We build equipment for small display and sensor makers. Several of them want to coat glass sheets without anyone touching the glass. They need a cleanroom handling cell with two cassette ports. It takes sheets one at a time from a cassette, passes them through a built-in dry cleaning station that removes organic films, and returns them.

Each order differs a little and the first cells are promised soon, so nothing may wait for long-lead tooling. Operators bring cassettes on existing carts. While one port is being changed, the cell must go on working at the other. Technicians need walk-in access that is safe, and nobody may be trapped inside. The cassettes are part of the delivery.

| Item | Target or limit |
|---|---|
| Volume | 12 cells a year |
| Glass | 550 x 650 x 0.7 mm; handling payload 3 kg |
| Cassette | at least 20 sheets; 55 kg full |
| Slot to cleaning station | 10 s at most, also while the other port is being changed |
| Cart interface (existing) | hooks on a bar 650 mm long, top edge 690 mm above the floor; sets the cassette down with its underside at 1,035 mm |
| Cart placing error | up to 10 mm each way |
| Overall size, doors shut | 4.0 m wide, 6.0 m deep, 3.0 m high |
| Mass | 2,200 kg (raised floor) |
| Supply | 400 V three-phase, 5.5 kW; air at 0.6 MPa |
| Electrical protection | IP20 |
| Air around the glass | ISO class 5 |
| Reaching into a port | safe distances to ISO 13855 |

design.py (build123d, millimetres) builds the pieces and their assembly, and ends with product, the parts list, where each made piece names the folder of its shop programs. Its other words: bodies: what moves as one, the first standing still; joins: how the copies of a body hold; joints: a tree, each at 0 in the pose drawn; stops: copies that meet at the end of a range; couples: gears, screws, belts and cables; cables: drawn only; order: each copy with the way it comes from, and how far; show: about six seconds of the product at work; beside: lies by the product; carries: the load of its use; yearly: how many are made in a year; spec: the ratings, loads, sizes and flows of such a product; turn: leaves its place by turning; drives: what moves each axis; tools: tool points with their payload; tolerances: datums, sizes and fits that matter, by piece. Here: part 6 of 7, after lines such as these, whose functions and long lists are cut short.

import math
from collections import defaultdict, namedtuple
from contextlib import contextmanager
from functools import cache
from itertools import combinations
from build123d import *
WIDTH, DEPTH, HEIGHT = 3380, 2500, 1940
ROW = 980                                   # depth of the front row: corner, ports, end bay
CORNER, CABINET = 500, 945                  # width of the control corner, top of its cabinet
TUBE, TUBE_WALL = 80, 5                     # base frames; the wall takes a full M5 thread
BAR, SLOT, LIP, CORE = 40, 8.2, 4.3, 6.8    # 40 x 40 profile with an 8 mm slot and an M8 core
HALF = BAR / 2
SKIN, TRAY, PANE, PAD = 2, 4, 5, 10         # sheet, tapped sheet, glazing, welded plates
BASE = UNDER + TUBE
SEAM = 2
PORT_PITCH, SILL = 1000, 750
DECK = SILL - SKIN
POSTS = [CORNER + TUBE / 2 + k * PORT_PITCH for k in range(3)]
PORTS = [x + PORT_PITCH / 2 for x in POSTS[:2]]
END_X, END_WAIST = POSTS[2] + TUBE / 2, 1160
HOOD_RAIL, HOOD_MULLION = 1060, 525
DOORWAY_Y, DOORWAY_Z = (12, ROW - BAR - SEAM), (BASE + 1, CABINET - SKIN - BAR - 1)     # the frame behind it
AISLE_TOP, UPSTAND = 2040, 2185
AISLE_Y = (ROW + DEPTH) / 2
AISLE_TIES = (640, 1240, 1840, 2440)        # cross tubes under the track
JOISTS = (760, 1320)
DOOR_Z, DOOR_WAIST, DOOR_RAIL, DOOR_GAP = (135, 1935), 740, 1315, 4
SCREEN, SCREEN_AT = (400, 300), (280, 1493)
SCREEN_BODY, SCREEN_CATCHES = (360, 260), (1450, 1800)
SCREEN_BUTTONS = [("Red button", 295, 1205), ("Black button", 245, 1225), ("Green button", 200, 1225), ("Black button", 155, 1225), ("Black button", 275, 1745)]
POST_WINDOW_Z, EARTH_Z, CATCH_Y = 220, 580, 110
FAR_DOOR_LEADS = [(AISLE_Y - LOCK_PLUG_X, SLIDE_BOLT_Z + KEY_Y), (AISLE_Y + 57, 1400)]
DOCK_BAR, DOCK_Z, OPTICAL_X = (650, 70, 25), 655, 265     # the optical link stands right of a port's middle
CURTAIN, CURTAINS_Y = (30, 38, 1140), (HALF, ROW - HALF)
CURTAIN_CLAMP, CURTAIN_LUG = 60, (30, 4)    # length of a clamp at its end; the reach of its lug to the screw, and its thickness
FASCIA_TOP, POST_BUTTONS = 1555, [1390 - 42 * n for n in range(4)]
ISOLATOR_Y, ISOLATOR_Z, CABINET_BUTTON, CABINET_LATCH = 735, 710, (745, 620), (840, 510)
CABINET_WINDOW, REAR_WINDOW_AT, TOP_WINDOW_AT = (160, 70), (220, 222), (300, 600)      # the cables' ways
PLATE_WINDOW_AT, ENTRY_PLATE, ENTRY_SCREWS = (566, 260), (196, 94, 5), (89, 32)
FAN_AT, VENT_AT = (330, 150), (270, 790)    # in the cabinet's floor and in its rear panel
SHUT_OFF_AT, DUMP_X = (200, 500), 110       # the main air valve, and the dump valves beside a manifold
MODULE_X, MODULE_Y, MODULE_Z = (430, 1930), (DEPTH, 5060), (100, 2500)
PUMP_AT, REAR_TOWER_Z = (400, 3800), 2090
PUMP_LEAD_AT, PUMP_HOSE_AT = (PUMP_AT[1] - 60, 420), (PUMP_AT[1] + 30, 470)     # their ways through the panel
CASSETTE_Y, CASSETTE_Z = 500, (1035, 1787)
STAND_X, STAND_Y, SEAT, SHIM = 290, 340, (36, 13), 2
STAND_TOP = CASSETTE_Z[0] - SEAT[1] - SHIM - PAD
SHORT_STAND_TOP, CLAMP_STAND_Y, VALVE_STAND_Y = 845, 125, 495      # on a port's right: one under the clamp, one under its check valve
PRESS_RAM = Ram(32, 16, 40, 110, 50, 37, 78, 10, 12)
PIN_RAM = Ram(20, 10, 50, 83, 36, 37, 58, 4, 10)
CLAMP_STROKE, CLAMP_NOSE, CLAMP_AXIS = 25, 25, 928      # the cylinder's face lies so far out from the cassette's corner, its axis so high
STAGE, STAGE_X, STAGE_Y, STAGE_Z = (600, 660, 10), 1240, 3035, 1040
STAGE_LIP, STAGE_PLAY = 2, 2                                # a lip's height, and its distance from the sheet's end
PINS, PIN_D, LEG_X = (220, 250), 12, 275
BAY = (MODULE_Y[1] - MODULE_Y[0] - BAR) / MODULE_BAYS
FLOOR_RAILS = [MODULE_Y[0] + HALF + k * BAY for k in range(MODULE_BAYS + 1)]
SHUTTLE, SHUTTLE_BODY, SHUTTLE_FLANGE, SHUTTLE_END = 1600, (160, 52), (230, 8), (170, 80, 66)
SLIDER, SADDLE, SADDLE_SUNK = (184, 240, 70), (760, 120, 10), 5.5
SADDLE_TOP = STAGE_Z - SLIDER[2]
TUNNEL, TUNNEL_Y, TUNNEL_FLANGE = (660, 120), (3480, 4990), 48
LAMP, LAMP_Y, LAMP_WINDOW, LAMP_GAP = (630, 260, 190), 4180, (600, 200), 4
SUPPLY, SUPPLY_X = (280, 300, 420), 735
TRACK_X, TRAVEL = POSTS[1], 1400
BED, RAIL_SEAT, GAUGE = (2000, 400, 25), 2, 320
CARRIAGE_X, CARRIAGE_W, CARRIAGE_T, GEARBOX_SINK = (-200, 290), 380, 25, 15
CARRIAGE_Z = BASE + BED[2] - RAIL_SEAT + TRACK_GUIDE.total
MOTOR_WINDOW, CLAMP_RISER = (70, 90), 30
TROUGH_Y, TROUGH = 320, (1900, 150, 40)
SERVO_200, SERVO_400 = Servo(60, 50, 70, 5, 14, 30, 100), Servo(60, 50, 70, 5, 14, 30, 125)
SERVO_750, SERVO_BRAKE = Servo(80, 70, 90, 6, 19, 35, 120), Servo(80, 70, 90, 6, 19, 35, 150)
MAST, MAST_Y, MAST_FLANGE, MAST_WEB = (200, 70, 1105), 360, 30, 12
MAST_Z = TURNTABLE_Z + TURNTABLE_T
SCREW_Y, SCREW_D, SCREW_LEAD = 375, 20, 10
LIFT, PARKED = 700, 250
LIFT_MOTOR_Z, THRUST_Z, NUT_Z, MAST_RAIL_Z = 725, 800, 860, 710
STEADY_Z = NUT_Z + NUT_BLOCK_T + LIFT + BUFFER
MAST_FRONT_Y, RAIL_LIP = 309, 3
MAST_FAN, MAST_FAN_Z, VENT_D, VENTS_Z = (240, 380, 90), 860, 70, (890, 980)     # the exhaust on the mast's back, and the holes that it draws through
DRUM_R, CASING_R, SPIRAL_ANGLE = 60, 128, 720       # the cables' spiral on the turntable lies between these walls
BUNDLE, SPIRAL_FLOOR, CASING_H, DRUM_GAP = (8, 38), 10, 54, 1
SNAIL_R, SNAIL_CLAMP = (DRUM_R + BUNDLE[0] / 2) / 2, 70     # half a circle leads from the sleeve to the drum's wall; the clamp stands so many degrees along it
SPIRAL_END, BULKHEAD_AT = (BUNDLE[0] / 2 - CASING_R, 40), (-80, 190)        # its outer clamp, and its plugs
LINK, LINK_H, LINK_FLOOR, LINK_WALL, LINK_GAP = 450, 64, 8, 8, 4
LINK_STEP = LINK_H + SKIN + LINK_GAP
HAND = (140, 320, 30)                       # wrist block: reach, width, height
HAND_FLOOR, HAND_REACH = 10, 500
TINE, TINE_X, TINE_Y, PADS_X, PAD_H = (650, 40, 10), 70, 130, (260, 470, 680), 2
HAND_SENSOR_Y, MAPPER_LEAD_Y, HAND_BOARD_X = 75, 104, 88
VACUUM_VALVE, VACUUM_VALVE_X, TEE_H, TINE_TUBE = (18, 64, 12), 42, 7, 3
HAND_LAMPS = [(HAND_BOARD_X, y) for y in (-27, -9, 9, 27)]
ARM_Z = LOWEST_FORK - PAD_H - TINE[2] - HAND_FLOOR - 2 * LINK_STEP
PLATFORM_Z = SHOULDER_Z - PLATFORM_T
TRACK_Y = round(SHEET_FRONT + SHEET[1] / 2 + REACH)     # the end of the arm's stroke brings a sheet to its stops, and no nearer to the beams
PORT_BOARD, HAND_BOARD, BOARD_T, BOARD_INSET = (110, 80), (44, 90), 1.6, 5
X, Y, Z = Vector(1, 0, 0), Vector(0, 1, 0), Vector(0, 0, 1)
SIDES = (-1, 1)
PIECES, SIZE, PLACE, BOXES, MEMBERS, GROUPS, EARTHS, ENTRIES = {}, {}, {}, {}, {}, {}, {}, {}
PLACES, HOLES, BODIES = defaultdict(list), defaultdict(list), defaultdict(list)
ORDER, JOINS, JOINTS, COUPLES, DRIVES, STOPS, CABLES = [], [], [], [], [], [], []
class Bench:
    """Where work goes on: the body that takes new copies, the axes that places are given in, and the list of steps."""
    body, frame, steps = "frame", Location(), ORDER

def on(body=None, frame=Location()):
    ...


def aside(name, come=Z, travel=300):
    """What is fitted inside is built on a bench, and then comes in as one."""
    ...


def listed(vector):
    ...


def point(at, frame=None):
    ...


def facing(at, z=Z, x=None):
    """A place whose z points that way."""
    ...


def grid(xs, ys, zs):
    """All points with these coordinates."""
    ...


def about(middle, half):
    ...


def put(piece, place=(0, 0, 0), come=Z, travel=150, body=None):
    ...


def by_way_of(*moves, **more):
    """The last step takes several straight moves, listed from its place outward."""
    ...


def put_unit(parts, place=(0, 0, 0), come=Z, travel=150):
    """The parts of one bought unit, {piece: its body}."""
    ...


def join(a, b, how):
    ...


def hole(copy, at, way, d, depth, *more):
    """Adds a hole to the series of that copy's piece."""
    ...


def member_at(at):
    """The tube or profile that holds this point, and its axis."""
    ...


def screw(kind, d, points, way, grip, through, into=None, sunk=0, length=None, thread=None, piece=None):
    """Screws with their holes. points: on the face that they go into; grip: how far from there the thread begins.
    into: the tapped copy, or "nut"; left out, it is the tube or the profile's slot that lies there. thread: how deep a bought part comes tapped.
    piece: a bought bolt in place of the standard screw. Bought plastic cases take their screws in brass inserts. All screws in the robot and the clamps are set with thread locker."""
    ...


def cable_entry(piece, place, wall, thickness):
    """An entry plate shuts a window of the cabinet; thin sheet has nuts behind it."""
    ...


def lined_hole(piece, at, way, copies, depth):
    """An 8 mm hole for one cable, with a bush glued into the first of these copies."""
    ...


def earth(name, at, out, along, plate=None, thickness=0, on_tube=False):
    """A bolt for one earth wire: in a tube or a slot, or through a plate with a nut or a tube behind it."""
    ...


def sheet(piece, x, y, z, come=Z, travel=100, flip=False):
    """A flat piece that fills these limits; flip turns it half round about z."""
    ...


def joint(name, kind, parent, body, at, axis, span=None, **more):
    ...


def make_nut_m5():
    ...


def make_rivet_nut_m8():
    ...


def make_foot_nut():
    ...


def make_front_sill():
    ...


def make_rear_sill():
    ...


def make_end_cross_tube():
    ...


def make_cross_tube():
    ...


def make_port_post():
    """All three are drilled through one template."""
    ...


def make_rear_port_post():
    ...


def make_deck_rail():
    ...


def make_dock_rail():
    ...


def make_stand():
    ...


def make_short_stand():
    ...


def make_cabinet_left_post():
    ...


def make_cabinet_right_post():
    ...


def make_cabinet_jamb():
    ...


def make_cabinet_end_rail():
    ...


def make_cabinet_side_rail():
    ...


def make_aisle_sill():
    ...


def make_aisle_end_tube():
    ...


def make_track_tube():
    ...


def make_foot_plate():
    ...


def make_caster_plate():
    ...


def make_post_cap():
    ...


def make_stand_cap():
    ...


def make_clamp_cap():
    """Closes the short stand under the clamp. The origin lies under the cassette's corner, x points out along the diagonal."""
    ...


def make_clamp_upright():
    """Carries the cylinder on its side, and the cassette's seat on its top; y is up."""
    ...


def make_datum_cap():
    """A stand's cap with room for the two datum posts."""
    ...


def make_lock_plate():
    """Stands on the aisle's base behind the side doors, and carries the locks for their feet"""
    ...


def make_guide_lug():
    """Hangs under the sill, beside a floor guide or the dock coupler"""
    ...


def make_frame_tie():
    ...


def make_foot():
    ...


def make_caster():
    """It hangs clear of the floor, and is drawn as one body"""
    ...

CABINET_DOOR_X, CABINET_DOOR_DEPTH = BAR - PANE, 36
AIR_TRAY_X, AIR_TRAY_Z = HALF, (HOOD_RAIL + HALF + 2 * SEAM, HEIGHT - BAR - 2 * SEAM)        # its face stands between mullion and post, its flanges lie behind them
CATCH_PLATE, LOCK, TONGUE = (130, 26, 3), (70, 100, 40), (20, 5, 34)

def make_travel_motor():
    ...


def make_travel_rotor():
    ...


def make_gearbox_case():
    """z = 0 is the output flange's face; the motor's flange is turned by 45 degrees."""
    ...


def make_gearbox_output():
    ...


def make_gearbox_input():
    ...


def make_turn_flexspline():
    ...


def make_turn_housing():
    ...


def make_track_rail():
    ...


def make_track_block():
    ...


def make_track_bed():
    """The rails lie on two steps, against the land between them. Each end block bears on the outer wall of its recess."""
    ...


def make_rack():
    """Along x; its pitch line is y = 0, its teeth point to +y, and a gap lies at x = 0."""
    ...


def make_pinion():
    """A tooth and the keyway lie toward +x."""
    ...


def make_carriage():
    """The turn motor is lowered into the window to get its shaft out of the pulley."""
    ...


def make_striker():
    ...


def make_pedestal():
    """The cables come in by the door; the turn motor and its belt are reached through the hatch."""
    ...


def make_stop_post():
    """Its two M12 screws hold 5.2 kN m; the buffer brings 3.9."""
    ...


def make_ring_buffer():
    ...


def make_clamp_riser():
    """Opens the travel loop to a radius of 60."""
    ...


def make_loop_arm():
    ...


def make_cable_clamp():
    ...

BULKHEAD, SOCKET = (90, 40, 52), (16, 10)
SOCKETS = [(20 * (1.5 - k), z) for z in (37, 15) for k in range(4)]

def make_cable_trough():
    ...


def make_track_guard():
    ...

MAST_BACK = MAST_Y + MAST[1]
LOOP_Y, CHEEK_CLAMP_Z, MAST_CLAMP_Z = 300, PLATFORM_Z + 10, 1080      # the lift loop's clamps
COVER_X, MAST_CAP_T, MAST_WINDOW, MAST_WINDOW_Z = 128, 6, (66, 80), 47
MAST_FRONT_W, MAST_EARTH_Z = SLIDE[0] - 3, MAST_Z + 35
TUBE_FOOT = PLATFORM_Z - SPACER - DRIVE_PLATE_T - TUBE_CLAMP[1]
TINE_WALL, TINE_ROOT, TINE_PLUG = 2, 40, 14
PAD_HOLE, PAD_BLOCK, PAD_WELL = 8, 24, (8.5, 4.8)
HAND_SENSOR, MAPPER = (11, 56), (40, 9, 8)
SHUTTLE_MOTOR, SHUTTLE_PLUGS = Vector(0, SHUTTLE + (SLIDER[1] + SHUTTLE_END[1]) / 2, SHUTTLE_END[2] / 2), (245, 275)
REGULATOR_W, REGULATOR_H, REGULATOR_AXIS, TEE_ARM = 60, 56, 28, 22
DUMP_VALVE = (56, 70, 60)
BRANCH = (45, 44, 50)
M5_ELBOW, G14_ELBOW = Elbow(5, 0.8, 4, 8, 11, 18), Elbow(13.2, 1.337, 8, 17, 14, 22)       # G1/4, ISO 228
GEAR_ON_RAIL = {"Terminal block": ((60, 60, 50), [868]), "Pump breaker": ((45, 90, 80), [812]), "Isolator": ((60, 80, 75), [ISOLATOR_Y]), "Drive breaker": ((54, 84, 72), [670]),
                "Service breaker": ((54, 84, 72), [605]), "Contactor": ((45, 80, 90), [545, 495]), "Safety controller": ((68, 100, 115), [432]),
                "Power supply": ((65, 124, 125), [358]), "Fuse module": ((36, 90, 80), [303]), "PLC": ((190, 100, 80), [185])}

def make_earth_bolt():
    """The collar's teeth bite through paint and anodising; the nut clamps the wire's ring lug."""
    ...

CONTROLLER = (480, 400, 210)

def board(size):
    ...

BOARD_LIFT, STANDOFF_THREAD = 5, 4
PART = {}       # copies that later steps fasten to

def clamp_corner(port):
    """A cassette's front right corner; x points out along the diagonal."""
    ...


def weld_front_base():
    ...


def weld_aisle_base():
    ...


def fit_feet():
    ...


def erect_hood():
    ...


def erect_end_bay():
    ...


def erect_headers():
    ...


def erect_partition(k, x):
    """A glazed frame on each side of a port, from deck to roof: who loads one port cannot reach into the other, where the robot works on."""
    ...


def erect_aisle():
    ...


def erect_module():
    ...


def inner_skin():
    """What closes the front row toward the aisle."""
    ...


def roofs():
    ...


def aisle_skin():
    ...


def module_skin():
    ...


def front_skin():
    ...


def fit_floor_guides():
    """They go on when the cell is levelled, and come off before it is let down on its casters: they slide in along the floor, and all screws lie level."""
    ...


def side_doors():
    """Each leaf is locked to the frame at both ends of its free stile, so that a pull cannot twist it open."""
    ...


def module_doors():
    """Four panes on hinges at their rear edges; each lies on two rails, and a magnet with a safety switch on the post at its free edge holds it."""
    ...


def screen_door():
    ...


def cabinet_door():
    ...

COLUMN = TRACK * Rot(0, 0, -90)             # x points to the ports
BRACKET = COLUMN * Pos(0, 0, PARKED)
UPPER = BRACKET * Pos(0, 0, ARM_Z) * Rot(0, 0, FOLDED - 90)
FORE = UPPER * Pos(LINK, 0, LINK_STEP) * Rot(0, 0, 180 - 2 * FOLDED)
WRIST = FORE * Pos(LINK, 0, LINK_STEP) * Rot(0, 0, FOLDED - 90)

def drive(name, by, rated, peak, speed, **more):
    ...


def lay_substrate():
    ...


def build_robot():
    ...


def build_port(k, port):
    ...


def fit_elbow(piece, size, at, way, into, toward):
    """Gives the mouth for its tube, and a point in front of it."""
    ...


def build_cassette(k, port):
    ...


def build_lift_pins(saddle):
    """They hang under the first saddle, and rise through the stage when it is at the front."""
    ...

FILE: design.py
def build_cleaner():
    """The rear module's floor, shuttle, tunnel and lamp"""
    foot, top, (_, flange) = MODULE_Z[0], STAGE_Z + STAGE[2], SHUTTLE_FLANGE
    for front, rear in zip(FLOOR_RAILS, FLOOR_RAILS[1:]):
        pan = put("Floor pan", facing((MODULE_X[1] - BAR - SEAM, front + HALF, foot), Z, Y), -Z, 60)
        for y, way in ((front + HALF + SKIN, -Y), (rear - HALF - SKIN, Y)):
            screw("Button", 5, grid(about(sum(MODULE_X) / 2, 500), y, foot + HALF), way, SKIN, [pan])
    supply = put("Lamp supply", (SUPPLY_X, FLOOR_RAILS[3] + BAY / 2, foot + BAR))
    screw("Button", 5, grid(about(SUPPLY_X, 110), FLOOR_RAILS[3:5], foot + BAR + 3), -Z, 3, [supply])
    saddles = {y: sheet("Saddle", about(STAGE_X, SADDLE[0] / 2), about(y, SADDLE[1] / 2), (SADDLE_TOP - SADDLE[2], SADDLE_TOP)) for y in FLOOR_RAILS[1:-1]}
    for y, saddle in saddles.items():
        for at in grid(about(STAGE_X, LEG_X), y, SADDLE_TOP):
            screw("Button", 8, [at], -Z, SADDLE[2], [saddle], member_at(at - Z * 20)[0], SADDLE_SUNK, 20)
    build_lift_pins(saddles[FLOOR_RAILS[1]])
    body, slider = put_unit({"Shuttle axis": None, "Shuttle slider": "stage"}, (STAGE_X, STAGE_Y, SADDLE_TOP))
    by_way_of(Z * 100, -Y * 2400)
    for y, saddle in saddles.items():
        screw("Cap", 6, grid(about(STAGE_X, 104), y, SADDLE_TOP + flange), -Z, flange, [body], saddle)
    with on("stage"):
        plate = sheet("Stage plate", about(STAGE_X, STAGE[0] / 2), about(STAGE_Y, STAGE[1] / 2), (STAGE_Z, top + STAGE_LIP))
        screw("Cap", 5, grid(about(STAGE_X, 60), about(STAGE_Y, 90), top), -Z, STAGE[2], [plate], slider, 6)
    for at in grid(about(STAGE_X, PINS[0]), about(STAGE_Y, PINS[1]), top):
        hole(plate, at, -Z, PIN_D + 2, STAGE[2])
    with aside("tunnel"):
        tunnel = put("Tunnel", (STAGE_X, TUNNEL_Y[0], SADDLE_TOP))
        lamp = put("Lamp house", (STAGE_X, LAMP_Y, SADDLE_TOP + TUNNEL[1]))
        screw("Button", 5, grid(about(STAGE_X, 290), about(LAMP_Y, LAMP[1] / 2 + 20), SADDLE_TOP + TUNNEL[1] + TRAY), -Z, TRAY + SKIN, [lamp, tunnel], "nut")
    by_way_of(Z * 100, -Y * 2600)
    for y in FLOOR_RAILS[2:-1]:
        screw("Button", 5, grid(about(STAGE_X, (TUNNEL[0] + TUNNEL_FLANGE) / 2 + 4), y, SADDLE_TOP + SKIN), -Z, SKIN, [tunnel], saddles[y])
    joint("shuttle", "slide", "frame", "stage", (STAGE_X, STAGE_Y, STAGE_Z), Y, (0, SHUTTLE))
    STOPS.extend({"joint": "shuttle", "at": at, "between": [slider, body]} for at in (0, SHUTTLE))
    drive("shuttle", (body, slider), 200, 600, 1500)


PLATE_X, DRIVES_Y, DRIVES_Z, FILTER_Y = CORNER - BAR - TRAY, (160, 250, 340, 430, 520), 450, 640


def fit_cabinet():
    frame = sheet("Doorway frame", (BAR, BAR + TRAY), DOORWAY_Y, DOORWAY_Z, -Y, 1000)
    screw("Button", 5, grid(BAR + TRAY, HALF, (220, 530, 850)) + grid(BAR + TRAY, ROW - BAR - HALF, (220, 850)), -X, TRAY, [frame])
    earth("front base", (BAR + TRAY, ROW - BAR - HALF, 330), X, Z, frame, TRAY, on_tube=True)
    with aside("cabinet floor"):
        floor = sheet("Cabinet floor", (BAR + 5, CORNER - BAR - 5), (BAR + 5, ROW - BAR - 5), (BASE, BASE + SKIN))
        fan = put("Cabinet fan", (*FAN_AT, BASE + SKIN))
        screw("Button", 4, grid(about(FAN_AT[0], 52.5), about(FAN_AT[1], 52.5), BASE), Z, SKIN, [floor], fan, length=10)
        earth("cabinet floor", (200, 760, BASE + SKIN), Z, X, floor, SKIN)
    by_way_of(Z * 12, -Y * 1000)
    screw("Button", 5, grid((110, 400), (60, ROW - 60), BASE + SKIN), -Z, SKIN, [floor])
    hole(floor, (380, 840, BASE + SKIN), -Z, 25.5, SKIN)
    put("Mains gland", facing((380, 840, BASE), -Z), -Z, 40)
    put("Gland nut", (380, 840, BASE + SKIN), travel=40)
    with aside("control gear", -Y, 1100):
        plate = sheet("Mounting plate", (PLATE_X, CORNER - BAR), (6, ROW - 6), (BASE + 10, CABINET - BAR - 8))
        rail = put("Top-hat rail", facing((PLATE_X, ROW / 2, ISOLATOR_Z), -X), -X)
        screw("Button", 4, grid(PLATE_X - 1, (120, ROW / 2, ROW - 120), ISOLATOR_Z), X, 1, [rail], plate)
        earth("mounting plate", (PLATE_X, ROW - 170, EARTH_Z - 50), -X, Z, plate, TRAY)
        cable_entry("Side entry plate", facing((PLATE_X, *PLATE_WINDOW_AT), -X), plate, TRAY)
        for piece, y in (*(("Servo drive", y) for y in DRIVES_Y), ("Line filter", FILTER_Y)):
            unit = put(piece, facing((PLATE_X, y, DRIVES_Z), -X), -X)
            screw("Cap", 4, grid(PLATE_X - 4, y, about(DRIVES_Z, 91)), X, 4, [unit], plate)
    by_way_of(-X * 10, -Y * 1100)
    screw("Button", 5, grid(PLATE_X, (HALF, ROW - HALF), (243, 820)), X, TRAY, [plate])
    for piece, (_, places) in GEAR_ON_RAIL.items():
        for y in places:
            join(put(piece, facing((PLATE_X, y, ISOLATOR_Z), -X), -X), rail, "snap")


def fit_hood():
    for z in SCREEN_CATCHES:
        catch = put("Door catch", facing((HALF, HOOD_MULLION - HALF, z), -Y), -X)
        screw("Button", 5, grid(HALF, HOOD_MULLION - HALF - 15, about(z, 22)), Y, 15, [catch], sunk=5)
    with aside("air tray", X, 150):
        tray = put("Air tray", facing((BAR, 0, AIR_TRAY_Z[0]), X, Y), X)
        back = AIR_TRAY_X
        for k, (piece, y, z) in enumerate(AIR_GEAR):
            place = facing((back, y, z), -X, -Y)
            if k in AIR_ELBOWS:
                with aside(f"regulator {k + 1}", -X, 150):
                    unit = put(piece, place, -X)
                    PART["inlet", k] = fit_elbow("Air elbow", G14_ELBOW, (back - REGULATOR_AXIS, y - REGULATOR_W / 2, z), Y, unit, AIR_ELBOWS[k])[0]
            else:
                unit = put(piece, place, -X)
            screw("Button", 4, grid(back + SKIN, about(y, 14), z), -X, SKIN, [tray], unit)
            hole(tray, (back, y, z), X, 12, SKIN)
        hole(tray, (back, PART["inlet", 0].Y, PART["inlet", 0].Z), X, 12, SKIN)
        for piece, at in (("Branch block", AIR_BRANCH), ("Air tee", AIR_TEE)):
            screw("Button", 4, [(back + SKIN, *at)], -X, SKIN, [tray], put(piece, facing((back, *at), -X, -Y), -X))
    screw("Button", 5, grid(BAR + SKIN, (HOOD_MULLION, ROW - HALF), (1150, 1830)), -X, SKIN, [tray])


AIR_GEAR = [("Filter regulator", 625, 1590), *(("Air regulator", y, z) for y, z in ((730, 1590), (660, 1360), (885, 1360))),
            *(("Pressure switch", y, z) for y, z in ((835, 1590), (900, 1590), (578, 1360), (765, 1360), (578, 1220), (905, 1220), (630, 1165), (745, 1150)))]
AIR_BRANCH, AIR_TEE = (677.5, 1590), (677.5, 1440)
AIR_ELBOWS = {0: X, 2: Z, 3: Z}      # in these regulators' inlets, and their tubes' ways


SHELF_LEADS = (-20, 0, 20)


def fit_end_bay():
    z = END_WAIST + BAR
    shelf = sheet("End bay shelf", (END_X, WIDTH), (BAR + 5, ROW - BAR - 5), (z, z + TRAY), X, 900)
    screw("Button", 5, grid((END_X + HALF, WIDTH - HALF), (150, ROW - 150), z + TRAY), -Z, TRAY, [shelf])
    middle = (END_X + WIDTH) / 2
    unit = put("Motion controller", (middle, 290, z + TRAY), -Y, 600)
    screw("Button", 4, grid(about(middle, CONTROLLER[0] / 2 + 13), about(290, 160), z + TRAY + 3), -Z, 3, [unit], shelf, length=10)
    for x in SHELF_LEADS:
        lined_hole("Dock bush", (middle + x, 600, z + TRAY), -Z, [shelf], TRAY)


def fit_port_sensors():
    """Nothing hangs in a curtain's beams: the ioniser lies on the rear header's inner face."""
    middle, top = (SILL + HEIGHT - BAR) / 2, HEIGHT - HALF
    reach, thickness = CURTAIN_LUG
    for port in PORTS:
        for side in SIDES:
            face = port + side * (PORT_PITCH - TUBE) / 2
            for y, inward in zip(CURTAINS_Y, (Y, -Y)):
                curtain = put("Light curtain", facing((face, y, middle), -X * side, inward))
                by_way_of(X * (port - face), -Y * (y + 100))
                screw("Button", 5, grid(face - side * thickness, y + inward.Y * reach, about(middle, (CURTAIN[2] - CURTAIN_CLAMP) / 2)), X * side, thickness, [curtain])
        bar = put("Ioniser", facing((port, ROW - BAR, top), -Y), -Y, 60)
        screw("Button", 5, grid(about(port, 366), ROW - BAR - 5, top), Y, 5, [bar])
        lined_hole("Dock bush", (port, 0, top), Y, ["Header-1"], BAR)       # for the lamp's lead


# ---------------------------------------------------------------- cables and tubes
GREY, ORANGE, GREEN, BLUE, EARTH = "grey rubber", "orange rubber", "green rubber", "blue plastic", "#9acd32 plastic"
TAKEN, SWEEPS = defaultdict(int), {}
SHORT_RUN = (300, 50)       # on the frame and on what moves: a shorter straight between two bends is not tied down, and lies in one curve with them


def run(*points, body="frame", frame=Location(), radius=None):
    """Corners of a cable's way that lie on one body; radius: of their bends, where these are wide sweeps."""
    corners = [(body, point(at, frame)) for at in points]
    if radius:
        SWEEPS.update({tuple(at): radius for _, at in corners})
    return corners


def pierce(d, spots):
    """Opens a membrane wherever a cable's way crosses an entry plate, and gives the legs that do."""
    for plate, plane in ENTRIES.items():
        own = [plane.to_local_coords(at) for at in spots]
        for k, (a, b) in enumerate(zip(own, own[1:])):
            if a.Z * b.Z < 0 and all(abs(p.X) < CABINET_WINDOW[0] / 2 and abs(p.Y) < CABINET_WINDOW[1] / 2 for p in (a, b)):
                with on(frame=plane.location):
                    hole(plate, (a.X, a.Y, 0), Z, d, ENTRY_PLATE[2])
                yield k


def cable(d, way, finish=GREY):
    """Rounds the corners to four diameters or to their sweep, as far as the legs allow."""
    gripped = set(pierce(d, spots := [at for _, at in way]))
    legs = [b - a for a, b in zip(spots, spots[1:])]
    needs = [0, *(SWEEPS.get(tuple(at), 4 * d) * math.tan(math.radians(a.get_angle(b)) / 2) for at, a, b in zip(spots[1:], legs, legs[1:])), 0]
    shares = [min(1, leg.length / (a + b or 1)) for leg, a, b in zip(legs, needs, needs[1:])]
    backs = [need * min(shares[max(k - 1, 0):k + 1]) for k, need in enumerate(needs)]
    through = []
    for k, leg in enumerate(legs):
        (body, start), (next_body, _), along = way[k], way[k + 1], leg.normalized()
        marks, ends = [(body, backs[k]), (next_body, leg.length - backs[k + 1])], (k == 0, k == len(legs) - 1)
        straight, swept = marks[1][1] - marks[0][1], any(tuple(at) in SWEEPS for at in spots[k:k + 2])
        if straight < (1 if swept or k in gripped or body != next_body else SHORT_RUN[body != "frame"] / (1 + any(ends))):
            marks = [mark for mark, end in zip(marks, ends) if end] or [(body, backs[k] + straight / 2)]
        for on_body, reach in marks:
            at = listed(start + along * reach)
            if not through or math.dist(at, through[-1][1]) > 0.1:
                through.append([on_body, at, listed(along)])
    CABLES.append({"d": d, "finish": finish, "through": through})


def lane(name, count=100):
    """The next free place in a window or on a row of terminals."""
    TAKEN[name] += 1
    return (TAKEN[name] - 1) % count


def terminal(piece, copy=0, upper=False):
    (width, height, depth), places = GEAR_ON_RAIL[piece]
    count = max(int(width / 15), 1)
    return Vector(PLATE_X - 0.7 * depth, places[copy] + 14 * (lane((piece, copy, upper), count) - (count - 1) / 2), ISOLATOR_Z + (0.39 if upper else -0.39) * height)


def socket(drive_number, row):
    """Rows from below: motor, encoder, supply and bus."""
    return Vector(PLATE_X - 178, DRIVES_Y[drive_number] - 12, DRIVES_Z + 50 * (row - 1))


def to_aisle(start):
    """Out of the cabinet by its rear window."""
    row, k = divmod(lane("rear window"), 10)
    x, z = 148 + 11 * k, 196 + 12 * row
    return run(start, (x, start.Y, start.Z), (x, start.Y, z), (x, ROW + 40, z))


def side_lane():
    """A way through the window in the mounting plate, to the room under the port decks."""
    row, k = divmod(lane("side window"), 9)
    x, y, z = 250 - 7 * k, 515 + 11 * k, 246 + 11 * row
    return run((x, y, z), (CORNER + 100, y, z))


def top_lane():
    """A way up through the cabinet's top."""
    row, k = divmod(lane("top window"), 14)
    x, y = 275 + 14 * row, 532 + 10.5 * k
    return run((x, y, 860), (x, y, CABINET + 60))


def leave_by(way, start, z):
    x = way[0][1].X
    return run(start, (x, start.Y, start.Z), (x, start.Y, z)) + way


def to_ports(start):
    return leave_by(side_lane(), start, 330)


def to_hood(start):
    return leave_by(top_lane(), start, 830)


def onward(way, *moves):
    """Goes on from the last corner; each move is (x, y, z), with None for what stays."""
    for move in moves:
        body, at = way[-1]
        way = way + [(body, Vector(*(old if new is None else new for old, new in zip(at, move))))]
    return way


def jumper(d, a, b, finish=GREY):
    x = min(a.X, b.X, PLATE_X - 125) - 6 * d
    cable(d, run(a, (x, a.Y, a.Z), (x, b.Y, b.Z), b), finish)


def loop_on(d, terminals, out):
    """A lead of many cores goes on from one part's terminals to the next's, and leaves a pair at each."""
    for a, b in zip(terminals, terminals[1:]):
        cable(d, run(a, a + out, b + out, b, body=Bench.body))


def wire_cabinet():
    mains = terminal("Terminal block")
    cable(14, run((380, 1300, 7), (380, 840, 7), (380, 840, 480), (330, mains.Y, 560), (330, mains.Y, mains.Z), mains), "black rubber")
    inlet, outlet = (Vector(PLATE_X - 80, FILTER_Y, DRIVES_Z + z) for z in (55, -55))
    for a, b, upper in (("Terminal block", "Isolator", True), ("Drive breaker", "Contactor", True), *(("Isolator", f"{kind} breaker", False) for kind in ("Pump", "Drive", "Service"))):
        jumper(7, terminal(a, 0, upper), terminal(b, 0, upper))
    jumper(7, terminal("Contactor"), terminal("Contactor", 1))
    jumper(7, terminal("Contactor", 1, True), inlet)
    jumper(6, terminal("Service breaker", 0, True), terminal("Power supply", 0, True))
    jumper(4, terminal("Terminal block"), inlet + Y * 18, BLUE)                         # neutral
    jumper(4, terminal("Terminal block", 0, True), terminal("Power supply", 0, True), BLUE)
    jumper(4, terminal("Power supply"), terminal("Fuse module"), BLUE)
    for load in ("Safety controller", "PLC"):
        jumper(4, terminal("Fuse module", 0, True), terminal(load, 0, True), BLUE)
    for k in range(2):
        jumper(3, terminal("Safety controller", 0, True), terminal("Contactor", k, True), BLUE)
    for k in range(len(DRIVES_Y)):
        jumper(7, outlet, socket(k, 2) + Z * 7)
        jumper(4, terminal("Safety controller"), socket(k, 2) - Z * 7, BLUE)
        if k:
            jumper(5, socket(k - 1, 2) + Y * 7, socket(k, 2) - Y * 7, GREEN)
    cable(4, onward(run(terminal("Fuse module", 0, True)), (262, None, None), (None, None, 260), (None, FAN_AT[1] + 120, None), (FAN_AT[0] - 50, None, BASE + 30), (None, FAN_AT[1] + 60, None)), BLUE)     # fan
    cable(4, onward(run(terminal("PLC")), (150, None, None), (None, None, 170), (None, 820, None), (105, None, None)))     # door switch
    hinge, plc = run((150, 110, 480), (150, 110, 600)), terminal("PLC")
    door = lambda *points: run(*points, body="cabinet door")
    cable(4, door((CABINET_DOOR_X + 24, *CABINET_BUTTON), (100, *CABINET_BUTTON), (100, 300, 480), (100, 200, 480)) + onward(hinge, (None, plc.Y, plc.Z), plc))


def from_bulkhead(offset_y, z, x):
    """Out of the bulkhead's side, and across the turntable as far as x."""
    return run(*grid((BULKHEAD_AT[0] + BULKHEAD[0] / 2, x), BULKHEAD_AT[1] + offset_y, z), body="column", frame=COLUMN)


def wire_earths():
    """Each metal frame and door, and each sheet that a mains cable passes, has a wire of its own from the earth bar;
    those of the mast come from the bulkhead's earth terminal, where the earth cores of two motor cables meet."""
    bar = lambda: terminal("Terminal block")
    inside = lambda *moves: onward(run(bar()), (360, None, None), *moves)
    aisle = lambda *moves: onward(to_aisle(bar()), *moves)
    ways = {"mounting plate": inside((420, None, 640)),
            "front base": inside((120, None, 420)),
            "cabinet floor": inside((300, None, 420), (None, 760, 220)),
            "cabinet top": inside((None, 800, 860), (300, None, 925)),
            "cabinet rear": inside((330, 930, 500)),
            "cabinet door": inside((None, None, 800), (140, 200, None)),
            "hood": onward(to_hood(bar()), (400, 900, 1080)),
            "end bay": onward(to_ports(bar()), (END_X + 120, None, None), (None, 850, 300)),
            "aisle base": aisle((300, None, BASE + 6)),
            "aisle frame": aisle((110, ROW + 40, 300)),
            "near door": aisle((None, ROW + 110, None), (110, None, 480)),
            "far door": aisle((None, ROW + 160, None), (112, ROW + 220, BASE + 6), (None, DEPTH - 90, None), (None, None, 480)),
            "rear module": aisle((None, ROW + 160, None), (180, ROW + 220, BASE + 6), (None, DEPTH - 90, None), (540, None, None), (None, DEPTH + 20, 260)),
            "module panel": aisle((None, ROW + 160, None), (188, ROW + 220, BASE + 6), (None, DEPTH - 100, None), (505, None, None), (None, PUMP_LEAD_AT[0] - 200, None)),
            "trough": aisle((None, ROW + 160, None), (500, TRACK_Y - TROUGH_Y - 110, BASE + 22)),
            **{("side deck", port, side): onward(to_ports(bar()), (port + side * 392, None, None), (None, None, DECK - 60)) for port in PORTS for side in SIDES},
            "mast front": from_bulkhead(6, MAST_EARTH_Z, 110),
            "mast cover": from_bulkhead(-2, MAST_EARTH_Z, COVER_X + 4.1)}
    for name, lug in EARTHS.items():
        cable(4, ways[name] + lug, EARTH)


def plug(axis, s, encoder):
    """A point in front of a motor's plug, and the plug itself."""
    z = 25 - s.length + (-12 if encoder else 17)
    return [point((s.side / 2 + out, 0, z), PLACE[f"{axis} motor-1"]) for out in (45, 14)]


# Both rolling loops are bonded flat cables with support members, which need no chain. The centres of their bends, as drawn:
LOOP_X, LIFT_LOOP_Z = 500, 1330     # at the ends of their strokes, 30 and 40 of straight cable are left before the moving clamp
SUPPORT, SPIRAL_STEP = "white plastic", 60


def bight(a, b, way, bodies, frame=Location()):
    """The corners of half a circle from a to b, which bulges that way; its ends lie on these two bodies."""
    radius = (a - b).length / 2
    return [run(end + way * radius, body=body, frame=frame, radius=radius)[0] for end, body in zip((a, b), bodies)]


def travel_loop(d, k):
    """Lane k, from the clamp in the trough to the one on the carriage."""
    y, low, high = TRACK_Y - TROUGH_Y + 52 - 8 * k, BASE + SKIN + d / 2 + 1, CARRIAGE_Z + CARRIAGE_T + CLAMP_RISER + 8
    bend = bight(*grid(TRACK_X + LOOP_X, y, (low, high)), X, ("frame", "carriage"))
    return run((AISLE_TIES[0] - 20, y, low)) + bend + run((TRACK_X + 98, y, high), body="carriage")


def lift_loop(k):
    """Lane k, from the clamp on the mast to the one on the cheek."""
    x = -COVER_X - 10 - 8 * k
    bend = bight(*grid(x, (MAST_BACK - 30, LOOP_Y), LIFT_LOOP_Z), Z, ("column", "bracket"), COLUMN)
    fixed = run((x, MAST_BACK - 30, MAST_CLAMP_Z - 15), body="column", frame=COLUMN)
    return fixed + bend + run((x, LOOP_Y, CHEEK_CLAMP_Z + PARKED - 15), body="bracket", frame=COLUMN)


def to_carriage(way, d, x):
    """Along the trough and round the travel loop; then, at x, down onto the carriage."""
    loop = travel_loop(d, 1 + lane("trough"))
    _, y, low = loop[0][1]
    return onward(onward(way, (None, y, None), (520, y, low)) + loop, (x, None, None), (None, TRACK_Y - 170, CARRIAGE_Z + CARRIAGE_T + 10))


def spiral_line(z):
    """Through the drum's clamp, round its snail, and outward in ever closer turns."""
    angle, (inner, outer), count = (180 - SNAIL_CLAMP) / 2, (2 * SNAIL_R, -SPIRAL_END[0]), SPIRAL_ANGLE // SPIRAL_STEP
    corner = lambda r, step, n: (X * r / math.cos(math.radians(step / 2))).rotate(Axis.Z, -step * (n + 0.5))
    snail = [at.rotate(Axis.Z, -SNAIL_CLAMP) - X * SNAIL_R for at in (Vector(SNAIL_R, 12), *(corner(SNAIL_R, angle, n) for n in range(2)))]
    turns = [-corner(inner + (outer - inner) * math.sin(math.pi / 2 * (n + 0.5) / count), SPIRAL_STEP, n) for n in range(count)]
    level = COLUMN * Pos(0, 0, z)
    return [at for corners, radius in ((snail[:1], None), (snail[1:], SNAIL_R), (turns, outer)) for at in run(*corners, body="column", frame=level, radius=radius)]


def to_column(way, d, finish=GREY):
    """In at the pedestal's door, up the sleeve, and round a spiral to the bulkhead; gives the start of the cable that is plugged in behind it.
    The spiral is a bonded flat bundle on edge, which winds like a clock spring, from 1.8 turns to 2.7, and twists no cable;
    the thickest flexes at no less than nine diameters."""
    k = lane("sleeve")
    TAKEN["bundle"] += d
    spot, level = (X * 8).rotate(Axis.Z, -45 * k - 20), MAST_Z + DRUM_GAP + SPIRAL_FLOOR + BUNDLE[1] - TAKEN["bundle"] + (d - 1) / 2
    way = onward(to_carriage(way, d, TRACK_X + 35 - 8 * k), (None, TRACK_Y - 70, None), (TRACK_X + spot.X, TRACK_Y + spot.Y, 300), (None, None, level))
    socket_at, face = Vector(BULKHEAD_AT[0] + SOCKETS[k][0], BULKHEAD_AT[1], MAST_Z + SOCKETS[k][1]), BULKHEAD[1] / 2 + SOCKET[1]
    cable(d, way + spiral_line(level) + run((SPIRAL_END[0], 100, level), socket_at - Y * (face + 20), socket_at - Y * face, body="column", frame=COLUMN), finish)
    return run(socket_at + Y * face, socket_at + Y * (face + 20), body="column", frame=COLUMN)


def to_bracket(way, d, finish=GREY):
    """Up beside the mast, over the lift loop, and in through the cheek."""
    k = lane("lift loop")
    x, z = -COVER_X - 10 - 8 * k, PLATFORM_Z - 122 + 8 * k
    way = to_column(way, d, finish) + run((x, 280, MAST_Z + 20), (x, MAST_BACK - 30, MAST_Z + 20), body="column", frame=COLUMN) + lift_loop(k)
    return way + run((x, LOOP_Y, z + 60), (x - 20, 280, z), (x - 20, 230, z), (-100, 230, z), body="bracket", frame=BRACKET)


def to_hand(way, side, finish=GREY):
    """Through the shoulder tube and both posts."""
    y, high, low = 2.1 * side, LINK_H - 7, LINK_FLOOR + 12.5
    way = onward(to_bracket(way, 4, finish), (TRACK_X + 100, TRACK_Y + 75, None), (TRACK_X - 30, TRACK_Y + 75, None))
    way += run((0, y, TUBE_FOOT - ARM_Z - 45), (0, y, 20), body="bracket", frame=UPPER)
    under_idler = [(80, y, high), (150, y - 12, low), (280, y - 12, low), (360, y, low)]
    for body, frame, middle in (("upper arm", UPPER, under_idler), ("forearm", FORE, [(130, y, high), (230, y, low)])):
        way += run((0, y, high), *middle, (LINK, y, low), (LINK, y, LINK_STEP - 10), body=body, frame=frame)
    return way


def wire_robot():
    for k in (0, 13):
        cable(7, travel_loop(7, k), SUPPORT)
    cable(7, lift_loop(4), SUPPORT)
    for k, (axis, s, body) in enumerate((("Travel", SERVO_750, "carriage"), ("Turn", SERVO_400, "carriage"), ("Lift", SERVO_BRAKE, "column"), ("Shoulder", SERVO_200, "bracket"))):
        for encoder, (d, finish) in enumerate(((7 if s.side > 60 else 6, ORANGE), (5, GREEN))):
            way, (front, end) = to_aisle(socket(k, encoder)), plug(axis, s, encoder)
            if axis == "Travel":
                way = onward(to_carriage(way, d, TRACK_X + 60 + 9 * encoder)[:-1], (None, TRACK_Y - 170, None), (front.X + 30, front.Y - 30, None), (None, None, end.Z))
            elif axis == "Turn":
                way = onward(to_carriage(way, d, TRACK_X - 36 + 7 * encoder), (None, TRACK_Y - 100, None), (front.X, front.Y - 8, end.Z))
            elif axis == "Lift":
                way = onward(to_column(way, d, finish), (front.X - 15, front.Y, end.Z))
            else:
                way = onward(to_bracket(way, d, finish), (front.X + 60, front.Y + 20, end.Z), (front.X, None, None))
            cable(d, way + [(body, end)], finish)
    gap = MAST[0] / 2 - MAST_FLANGE - 5
    for y, z, bend_z in ((SCREW_Y, THRUST_Z + 15, THRUST_Z - 25), (SCREW_Y + 25, STEADY_Z + 20, STEADY_Z + 31)):
        inside = [(-25, 270, MAST_Z + 40), (-25, MAST_FRONT_Y + 5, MAST_Z + 40), (-gap, 335, MAST_Z + 40), (-gap, y + 15, MAST_Z + 80), (-gap, y + 15, bend_z), (-45, SCREW_Y, bend_z), (-45, SCREW_Y, z)]
        cable(3, to_column(to_aisle(terminal("PLC")), 3) + run(*inside, body="column", frame=COLUMN))
    x, y, level = COVER_X + 8, MAST_BACK + SKIN + MAST_FAN[2] / 2, MAST_Z + 15      # the fan's 24 V comes with the limit switches' leads
    cable(4, from_bulkhead(-12, level, x) + run((x, y, level), (90, y, level), (90, y, MAST_FAN_Z - MAST_FAN[1] / 2), body="column", frame=COLUMN))
    for k, x in enumerate((BED[0] / -2 - 30, BED[0] / 2 + 60)):
        tail = point((0, 0, -20), PLACE[f"Limit switch-{k + 1}"])
        cable(3, onward(to_aisle(terminal("PLC")), (None, 1280 + 10 * k, None), (400, None, BASE + 4), (TRACK_X + x, None, None), (None, tail.Y, tail.Z), tail))
    hand = lambda *points: run(*points, body="hand", frame=WRIST)
    level, bore = HAND_FLOOR + VACUUM_VALVE[2] / 2, HAND_FLOOR + TINE[2] / 2
    inlet, outlet = about(VACUUM_VALVE_X, VACUUM_VALVE[0] / 2)
    cable(4, to_hand(to_aisle(terminal("PLC")), 1) + hand((0, 2.1, 25), (outlet + 3, 22, 25), (HAND_BOARD_X - 12, 22, 21)))
    cable(2.5, hand((outlet, -24, 20.5), (HAND_BOARD_X - 12, -24, 21)))
    valve = run((PORTS[0] - 30, 470, BASE + 45), (PORTS[0] - 30, 800, BASE + 45), (PORTS[0] - 30, 1150, BASE + 45), (330, 1150, BASE + 45))
    cable(4, to_hand(valve, -1, BLUE) + hand((0, -2.1, level), (inlet, -2.1, level)), BLUE)
    for side in SIDES:
        cable(4, hand(*grid(outlet + TEE_H, (side * 12, side * 50), level), (TINE_X - 3.5, side * 90, bore), (TINE_X - 3.5, side * (TINE_Y - 8), bore)), BLUE)
        ends = [TINE_X + TINE_ROOT / 2, *(end for x in PADS_X for end in about(x, PAD_WELL[0] / 2)), TINE_X + TINE[0] - TINE_PLUG / 2]
        for span in zip(ends[::2], ends[1::2]):
            cable(TINE_TUBE, hand(*grid(span, side * TINE_Y, bore)), BLUE)
        inner, edge = (side * y for y in (HAND_LAMPS[2][1], HAND_LAMPS[3][1]))
        y, flank = side * HAND_SENSOR_Y, side * (TINE_Y - TINE[1] / 2 - 1)
        cable(2.5, hand((HAND[0] - 12, y, bore), (HAND[0] - 20, y, bore), (HAND_BOARD_X + 28, inner, 21), (HAND_BOARD_X + 12, inner, 21)))
        tip, y = TINE_X + TINE[0] + MAPPER[2] / 2, side * MAPPER_LEAD_Y      # the mapping sensor's lead is taped along its tine
        cable(2, hand((tip, side * (TINE_Y - MAPPER[0] / 2), bore), (tip, flank - side * 8, bore), (tip - 30, flank, bore), (HAND[0] + 30, flank, bore), (HAND[0] + 10, y, bore),
                      (HAND[0] - 22, y, bore), (HAND_BOARD_X + 24, edge + side * 20, 21), (HAND_BOARD_X + 12, edge, 21)))


def to_module(way):
    """From the first port's valves, under the track bed."""
    return onward(way, (None, ROW + 100, None), (None, ROW + 180, 120), (None, DEPTH - 230, None), (None, DEPTH - 150, BASE + 14))


def to_stage(way, x, y):
    """Along the module's floor to a point in front of the stage's legs."""
    return onward(to_module(way), (None, DEPTH + 100, None), (x, y, None))

def wire_port(k, port):
    board_z = BASE + TRAY + BOARD_LIFT + BOARD_T

    def board():
        row, n = divmod(lane(port, 14), 7)
        return onward(run((port - 36 + 12 * n, 190 + 60 * row, board_z + 8)), (None, None, 300 + 4 * (7 * row + n)))

    deck_hole = lambda side, rear: Vector(port + side * 392, ROW - 130 if rear else 130, SILL) + (X * 8).rotate(Axis.Z, 60 * lane((port, side, rear)))
    up = lambda way, at: onward(way, (at.X, at.Y, 420), (None, None, SILL + 20))
    cable(7, onward(to_ports(terminal("PLC")), (port - 45, None, None), (None, 220, None), (None, None, board_z + 8)))
    cable(5, onward(run((port + 46, 220, board_z + 8)), (None, None, 260), (port + 50, 400, None), (None, None, BASE + TRAY + 6)))                   # valves
    cable(5, onward(to_ports(terminal("PLC")), (port + OPTICAL_X, 400, None), (None, 120, 185), (None, -SKIN, None)))                                 # optical link
    cable(4, onward(board(), (port + 45, 160, DOCK_Z - 80), (None, 120, DOCK_Z - 7), (None, -SKIN - DOCK_BAR[2], None)))                        # cart sensor
    seat = (port + STAND_X + 20, CASSETTE_Y + STAND_Y + 29, STAND_TOP + PAD + 6)
    cable(3, onward(up(board(), deck_hole(1, True)), (seat[0] + 50, seat[1], 950), (None, None, seat[2]), seat))                                # seat switch
    for side in SIDES:                                                              # light curtains
        for rear, (y, inward) in enumerate(zip(CURTAINS_Y, (1, -1))):
            cable(5, onward(up(to_ports(terminal("Safety controller")), deck_hole(side, bool(rear)))[:-1], (None, None, SILL + 90), (port + side * 445, y + inward * 60, None), (None, y + inward * CURTAIN[1] / 2, None)))
    for side in SIDES[:2 - k]:                                                      # dump valves
        cable(4, onward(to_ports(terminal("Safety controller")), (port + side * DUMP_X, None, None), (None, 420, None), (None, None, BASE + TRAY + DUMP_VALVE[2])))
        cable(6, run(*grid((port + side * (DUMP_X - DUMP_VALVE[0] / 2), port + side * 45), 420, BASE + 22)), BLUE)
    cable(4, onward(up(to_ports(terminal("PLC")), deck_hole(-1, False)), (port - 445, 110, 900), (None, None, HEIGHT - HALF), (port, None, None), (None, BAR + 10, None), (None, 0, None)))      # lamp
    cable(4, onward(up(to_ports(terminal("Fuse module")), deck_hole(1, True)), (port + 450, 880, 900), (None, None, HEIGHT - HALF), (port + 400, ROW - BAR - 25, None), (port + 350, None, None)))      # ioniser
    cable(6, onward(up(to_ports(terminal("Service breaker", 0, True)), deck_hole(-1, True)), (port - 410, 760, 900), (None, None, HEIGHT + SKIN)), "black rubber")      # filter unit
    if not k:                                                                       # the lift pins' reed switch
        way = to_stage(onward(board(), (port + 22, 520, None), (None, 560, BASE + 45)), STAGE_X, STAGE_Y - 200)
        cable(3, onward(way, (None, None, SADDLE_TOP - 55), (None, STAGE_Y - PIN_RAM.height / 2, None)))
    name = f"clamp {k + 1}"                                                         # the clamp's two tubes, and its reed switch's lead
    for x, (mouth, front), (outlet, inlet) in zip((-14, -7), PART["throttles", name], PART["check valve", name]):
        start = onward(run((port + x, 370, BASE + 45)), (None, 330, None), (None, None, 330))
        cable(4, onward(up(start, deck_hole(1, True)), (None, 700, SILL + 40), (inlet.X, inlet.Y + 50, inlet.Z), inlet), "black rubber")
        loop = onward(run(mouth, front), (port + 190 - 2 * x, front.Y + 35, SHORT_STAND_TOP + 20), (None, 230, SILL + 25), (outlet.X, 340, None))
        cable(4, onward(loop, (None, outlet.Y - 40, outlet.Z), outlet), "black rubber")
    groove = (2 - PRESS_RAM.height / 2, CLAMP_AXIS + PRESS_RAM.pitch / 2)
    reed = run(*grid([CLAMP_NOSE - PRESS_RAM.stroke - PRESS_RAM.spare - out for out in (45, 0)], *groove), frame=clamp_corner(port))
    cable(3, onward(up(board(), deck_hole(1, False)), (None, 215, None), (reed[0][1].X - 20, None, SILL + 60)) + reed)
    for x in POSTS[k:k + 1 + k]:
        buttons = grid(x, 22, POST_BUTTONS[::-1])
        cable(6, onward(board(), (x, 160, POST_WINDOW_Z), (None, 55, None), (None, None, buttons[0].Z), buttons[0]))
        loop_on(4, buttons, Y * 22)


def wire_aisle():
    corner = lambda start, k: onward(to_aisle(start), (None, ROW + 110, None), (70 + 9 * k, ROW + 70, 300), (None, None, HEIGHT + 45))
    for k, x in enumerate((JOISTS[0] + 80, WIDTH - JOISTS[1] + 80)):
        cable(6, onward(corner(terminal("Service breaker", 0, True), k), (x, None, None), (None, 1230, None), (None, None, AISLE_TOP + SKIN)), "black rubber")
        lock = AISLE_Y + (CATCH_Y + DOOR_GAP / 2) * SIDES[k]
        cable(4, onward(corner(terminal("Safety controller"), 2 + k), (None, lock - 75, None), (BAR + HALF, lock - 55, None), (None, lock - LOCK[0] / 2, None)))
        end, front = (point((0, 10 + LOCK[1] / 2 + out, LOCK[2] / 2), PLACE[f"Guard catch-{2 * k + 2}"]) for out in (0, 35))
        cable(4, onward(to_aisle(terminal("Safety controller")), (None, ROW + 160, None), (98 + 6 * k, ROW + 220, BASE + 6), (None, front.Y, None), (front.X, None, None), front, end))
    rear = lambda start, k, z=BASE + 6: onward(to_aisle(start), (None, ROW + 160, None), (130 + 8 * k, ROW + 220, z), (None, DEPTH - 90, None))
    for k, (start, y, z) in enumerate(((terminal("Safety controller"), *FAR_DOOR_LEADS[0]), (terminal("PLC"), *FAR_DOOR_LEADS[1]))):
        door = run((60, DEPTH - 260, 1270 - 8 * k), (60, y, 1270 - 8 * k), (60, y, z), (-PANE, y, z), body="far door")
        cable(5, onward(rear(start, k), (None, None, 1100)) + door)
    cable(5, onward(rear(terminal("Safety controller"), 2), (None, None, 1150), (None, DEPTH + 40, None), (60, DEPTH + 24, 1210), (-SKIN, None, None)))
    module = lambda start, k: onward(rear(start, k), (520 + 9 * k, None, None))
    cable(5, onward(module(terminal("PLC"), 3), (None, MODULE_Y[1] - 90, None), (None, None, REAR_TOWER_Z - 100), (None, MODULE_Y[1] + 42, None),
                    (MODULE_X[0] + HALF, None, REAR_TOWER_Z - 50), (None, None, REAR_TOWER_Z)))
    cable(14, onward(rear(terminal("Pump breaker", 0, True), 4, BASE + 16), (556, None, None), (None, PUMP_LEAD_AT[0], None), (None, *PUMP_LEAD_AT),
                     (PUMP_AT[0] - 120, None, None), (PUMP_AT[0] - 240, PUMP_AT[1], None), (None, None, 315)), "black rubber")
    switches = [PART["switch", tier_name, place] for tier_name, place in (("lower", "front"), ("upper", "front"), ("upper", "rear"), ("lower", "rear"))]     # in series
    cable(4, onward(module(terminal("Safety controller"), 5), (None, switches[0].Y, None), (None, None, switches[0].Z - 20), (switches[0].X, None, None)))
    for a, b in zip(switches, switches[1:]):
        cable(4, run(a + Z * 20, a + Vector(20, 0, 20), b + Vector(20, 0, -20), b - Z * 20))
    valve = lambda x: run((PORTS[0] + x, 470, BASE + 45))
    cable(12, onward(to_module(valve(32)), (None, PUMP_HOSE_AT[0], None), (800, *PUMP_HOSE_AT), (PUMP_AT[0] - 55, None, None), (None, None, 341)), "clear")
    for side, (mouth, front), (inlet, outlet) in zip((1, -1), PART["throttles", "lift pins"], PART["check valve", "lift pins"]):       # up a leg, through the check valve
        cable(4, onward(to_stage(valve(10.5 + 3.5 * side), inlet.X, inlet.Y), inlet), BLUE)
        cable(4, onward(run(outlet), (None, None, mouth.Z), (outlet.X + 70, None, None), front, mouth), BLUE)
    face, roof = FLOOR_RAILS[3] + (BAY - SUPPLY[1]) / 2, MODULE_Z[0] + BAR + SUPPLY[2]
    cable(7, onward(module(terminal("Contactor", 1, True), 11), (None, face, None)), "black rubber")
    cable(4, onward(module(terminal("PLC"), 12), (None, face, None)))
    cable(9, onward(run((SUPPLY_X + 100, LAMP_Y, roof)), (None, None, SADDLE_TOP + TUNNEL[1] + LAMP[2] - 35), (STAGE_X - LAMP[0] / 2, None, None)), "black rubber")
    for encoder, (d, finish) in enumerate(((6, ORANGE), (5, GREEN))):               # up the last leg, to the shuttle's motor
        way = onward(rear(socket(len(DRIVES_Y) - 1, encoder), 13 + encoder)[:-1], (None, DEPTH - 105 - 8 * encoder, None), (STAGE_X + LEG_X - 36 + 10 * encoder, None, None))
        cable(d, onward(way, (None, FLOOR_RAILS[-2], None), (None, None, SADDLE_TOP - 70), (None, FLOOR_RAILS[-2] + 80, None),
                        (STAGE_X + SHUTTLE_PLUGS[encoder], STAGE_Y + SHUTTLE_MOTOR.Y, None), (None, None, SADDLE_TOP - 10)), finish)


def wire_hood():
    hinge = lambda start, k: onward(to_hood(start), (130 + 6 * k, 110, 1010), (None, None, 1100))
    door = lambda y, z, x, k: run((70 + 4 * k, 190, 1130), (70 + 4 * k, y, 1150), (70 + 4 * k, y, z), (x, y, z), body="screen door")
    for k, (d, piece, y, z, x) in enumerate(((6, "PLC", SCREEN_AT[0] + 100, SCREEN_AT[1] - 90, 45), (5, "Safety controller", 371, 1250, -PANE), (6, "PLC", *SCREEN_BUTTONS[0][1:], 19))):
        cable(d, hinge(terminal(piece, 0, True), k) + door(y, z, x, k))
    with on("screen door"):
        loop_on(4, [Vector(19, y, z) for _, y, z in SCREEN_BUTTONS], X * 38)
    cable(5, onward(to_hood(terminal("PLC", 0, True)), (None, None, HEIGHT - 90), (HALF, 145, None), (None, None, HEIGHT + SKIN)))
    cable(4, onward(to_hood(terminal("PLC", 0, True)), (None, None, SCREEN_CATCHES[0]), (100, HOOD_MULLION - 27, None), (HALF + 17, None, None)))
    cable(4, onward(run((HALF + 17, HOOD_MULLION - 27, SCREEN_CATCHES[0] + 20)), (60, None, None), (None, None, SCREEN_CATCHES[1]), (HALF + 17, None, None)))     # the two switches in series
    back = AIR_TRAY_X
    behind = lambda y, z, x: run((x, y, z), (back, y, z))
    regulators = [(y, z) for piece, y, z in AIR_GEAR if piece.endswith("regulator")]
    switches = [(y, z) for _, y, z in AIR_GEAR[len(regulators):]]
    contacts = [Vector(back, y, z + 2.5) for y, z in sorted(switches, key=lambda at: at[::-1])]
    cable(7, onward(to_hood(terminal("PLC", 0, True)), (160, contacts[0].Y, 1060), (None, None, contacts[0].Z), contacts[0]))
    loop_on(4, contacts, X * 50)
    cable(4, behind(*regulators[0], 130)[::-1] + behind(switches[0][0], switches[0][1] - 2.5, 130), BLUE)      # sensing tubes
    for k, (y, z) in enumerate(switches[1:]):
        port, x = (PORTS[0], -37 + 6 * k) if k < 5 else (PORTS[1], -67 + 6 * k)
        way = behind(y, z - 2.5, 175)[::-1] + run((175, y, 1070)) + top_lane()[::-1] + side_lane()
        cable(4, onward(way, (port + x, None, None), (None, 495, BASE + 55), (None, 470, None)), BLUE)
    (x, z), y = SHUT_OFF_AT, DEPTH + SKIN + 28
    cable(8, run((x, DEPTH + 300, 4), (x, y, 4), (x, y, z - 30)), BLUE)
    riser = top_lane()
    way = onward(to_aisle(riser[0][1] - Z * 60), (None, ROW + 160, None), (x, ROW + 220, BASE + 6), (None, DEPTH - 90, None), (None, None, z + 100), (None, DEPTH - 10, None), (None, y, None), (None, None, z + 30))
    inlet, tee = PART["inlet", 0], Vector(back - REGULATOR_AXIS, *AIR_TEE)
    cable(8, onward(way[::-1] + riser, (200, inlet.Y, 1300), (None, None, inlet.Z), inlet), BLUE)
    cable(8, onward(run(tee + Z * TEE_ARM), (None, None, AIR_BRANCH[1] - BRANCH[1] / 2 - 12)), "black rubber")
    for side, end in zip(SIDES, (PART["inlet", 2], PART["inlet", 3])):
        cable(8, onward(run(tee + Y * TEE_ARM * side), (None, end.Y, None), end), "black rubber")
    for x, (y, z) in zip((PORTS[0] + DUMP_X, PORTS[0] - DUMP_X, PORTS[1] - DUMP_X), regulators[1:]):       # stage, first port, second port
        way = behind(y, z, 190)[::-1] + run((190, y, 1090)) + top_lane()[::-1] + side_lane()
        cable(6, onward(way, (x, None, None), (None, 490, BASE + 25), (None, 420 + DUMP_VALVE[1] / 2, None)), BLUE)
    middle = (END_X + WIDTH) / 2
    for k, (start, finish) in enumerate(((terminal("Fuse module"), BLUE), (socket(len(DRIVES_Y) - 1, 2), GREEN), (terminal("PLC"), GREEN))):
        cable(5.5, onward(to_ports(start), (middle + SHELF_LEADS[k], None, None), (None, 600, 400), (None, None, END_WAIST + 140), (None, 290 + CONTROLLER[1] / 2, None)), finish)


weld_front_base()
weld_aisle_base()
fit_feet()
build_robot()
fit_cabinet()
for k, port in enumerate(PORTS):
    build_port(k, port)
erect_hood()
fit_hood()
screen_door()
erect_end_bay()
fit_end_bay()
erect_headers()
for k, x in enumerate(POSTS):
    erect_partition(k, x)
fit_port_sensors()
inner_skin()
roofs()
erect_aisle()
erect_module()
aisle_skin()
module_doors()
module_skin()
cabinet_door()
front_skin()
side_doors()
fit_floor_guides()
lay_substrate()
for k, port in enumerate(PORTS):
    build_cassette(k, port)
    wire_port(k, port)
wire_cabinet()
wire_earths()
wire_robot()
wire_aisle()
wire_hood()

if __name__ == "__main__":
    assembly = Compound(children=[
        PLACE["Front sill-1"] * make_front_sill(),  # Front sill-1
        *[at * make_end_cross_tube() for at in PLACES["End cross tube"]],  # End cross tube
        *[at * make_cross_tube() for at in PLACES["Cross tube"]],  # Cross tube
        PLACE["Rear sill-1"] * make_rear_sill(),  # Rear sill-1
        *[at * make_foot_plate() for at in PLACES["Foot plate"]],  # Foot plate
        *[at * make_caster_plate() for at in PLACES["Caster plate"]],  # Caster plate
        *[at * make_guide_lug() for at in PLACES["Guide lug"]],  # Guide lug
        *[at * make_port_post() for at in PLACES["Port post"]],  # Port post
        *[at * make_rear_port_post() for at in PLACES["Rear port post"]],  # Rear port post
        *[at * make_dock_rail() for at in PLACES["Dock rail"]],  # Dock rail
        *[at * make_deck_rail() for at in PLACES["Deck rail"]],  # Deck rail
        *[at * make_stand() for at in PLACES["Stand"]],  # Stand
        *[at * make_stand_cap() for at in PLACES["Stand cap"]],  # Stand cap
        *[at * make_clamp_cap() for at in PLACES["Clamp cap"]],  # Clamp cap
        *[at * make_clamp_upright() for at in PLACES["Clamp upright"]],  # Clamp upright
        *[at * make_datum_cap() for at in PLACES["Datum cap"]],  # Datum cap
        *[at * make_short_stand() for at in PLACES["Short stand"]],  # Short stand
        *[at * make_post_cap() for at in PLACES["Post cap"]],  # Post cap
        *[at * make_cabinet_left_post() for at in PLACES["Cabinet left post"]],  # Cabinet left post
        *[at * make_cabinet_right_post() for at in PLACES["Cabinet right post"]],  # Cabinet right post
        PLACE["Cabinet jamb-1"] * make_cabinet_jamb(),  # Cabinet jamb-1
        *[at * make_cabinet_end_rail() for at in PLACES["Cabinet end rail"]],  # Cabinet end rail
        *[at * make_cabinet_side_rail() for at in PLACES["Cabinet side rail"]],  # Cabinet side rail
        *[at * make_aisle_sill() for at in PLACES["Aisle sill"]],  # Aisle sill
        *[at * make_aisle_end_tube() for at in PLACES["Aisle end tube"]],  # Aisle end tube
        *[at * make_track_tube() for at in PLACES["Track tube"]],  # Track tube
        PLACE["Lock plate-1"] * make_lock_plate(),  # Lock plate-1
        *[at * make_frame_tie() for at in PLACES["Frame tie"]],  # Frame tie
        *[at * make_rivet_nut_m8() for at in PLACES["Rivet nut M8"]],  # Rivet nut M8
        *[at * make_foot_nut() for at in PLACES["Foot nut"]],  # Foot nut
        *[at * make_foot() for at in PLACES["Foot"]],  # Foot
        *[at * make_caster() for at in PLACES["Caster"]],  # Caster
        PLACE["Track bed-1"] * make_track_bed(),  # Track bed-1
        *[at * make_track_rail() for at in PLACES["Track rail"]],  # Track rail
        *[at * make_track_block() for at in PLACES["Track block"]],  # Track block
        PLACE["Rack-1"] * make_rack(),  # Rack-1
        *[at * make_track_guard() for at in PLACES["Track guard"]],  # Track guard
        PLACE["Cable trough-1"] * make_cable_trough(),  # Cable trough-1
        *[at * make_cable_clamp() for at in PLACES["Cable clamp"]],  # Cable clamp
        *[at * make_nut_m5() for at in PLACES["Nut M5"]],  # Nut M5
        *[at * make_earth_bolt() for at in PLACES["Earth bolt"]],  # Earth bolt
        PLACE["Carriage-1"] * make_carriage(),  # Carriage-1
        PLACE["Striker-1"] * make_striker(),  # Striker-1
        PLACE["Gearbox case-1"] * make_gearbox_case(),  # Gearbox case-1
        PLACE["Gearbox output-1"] * make_gearbox_output(),  # Gearbox output-1
        PLACE["Gearbox input-1"] * make_gearbox_input(),  # Gearbox input-1
        PLACE["Pinion-1"] * make_pinion(),  # Pinion-1
        PLACE["Travel motor-1"] * make_travel_motor(),  # Travel motor-1
        PLACE["Travel rotor-1"] * make_travel_rotor(),  # Travel rotor-1
        PLACE["Pedestal-1"] * make_pedestal(),  # Pedestal-1
        PLACE["Stop post-1"] * make_stop_post(),  # Stop post-1
        PLACE["Ring buffer-1"] * make_ring_buffer(),  # Ring buffer-1
        PLACE["Loop arm-1"] * make_loop_arm(),  # Loop arm-1
        PLACE["Clamp riser-1"] * make_clamp_riser(),  # Clamp riser-1
        PLACE["Turn housing-1"] * make_turn_housing(),  # Turn housing-1
        PLACE["Turn flexspline-1"] * make_turn_flexspline(),  # Turn flexspline-1
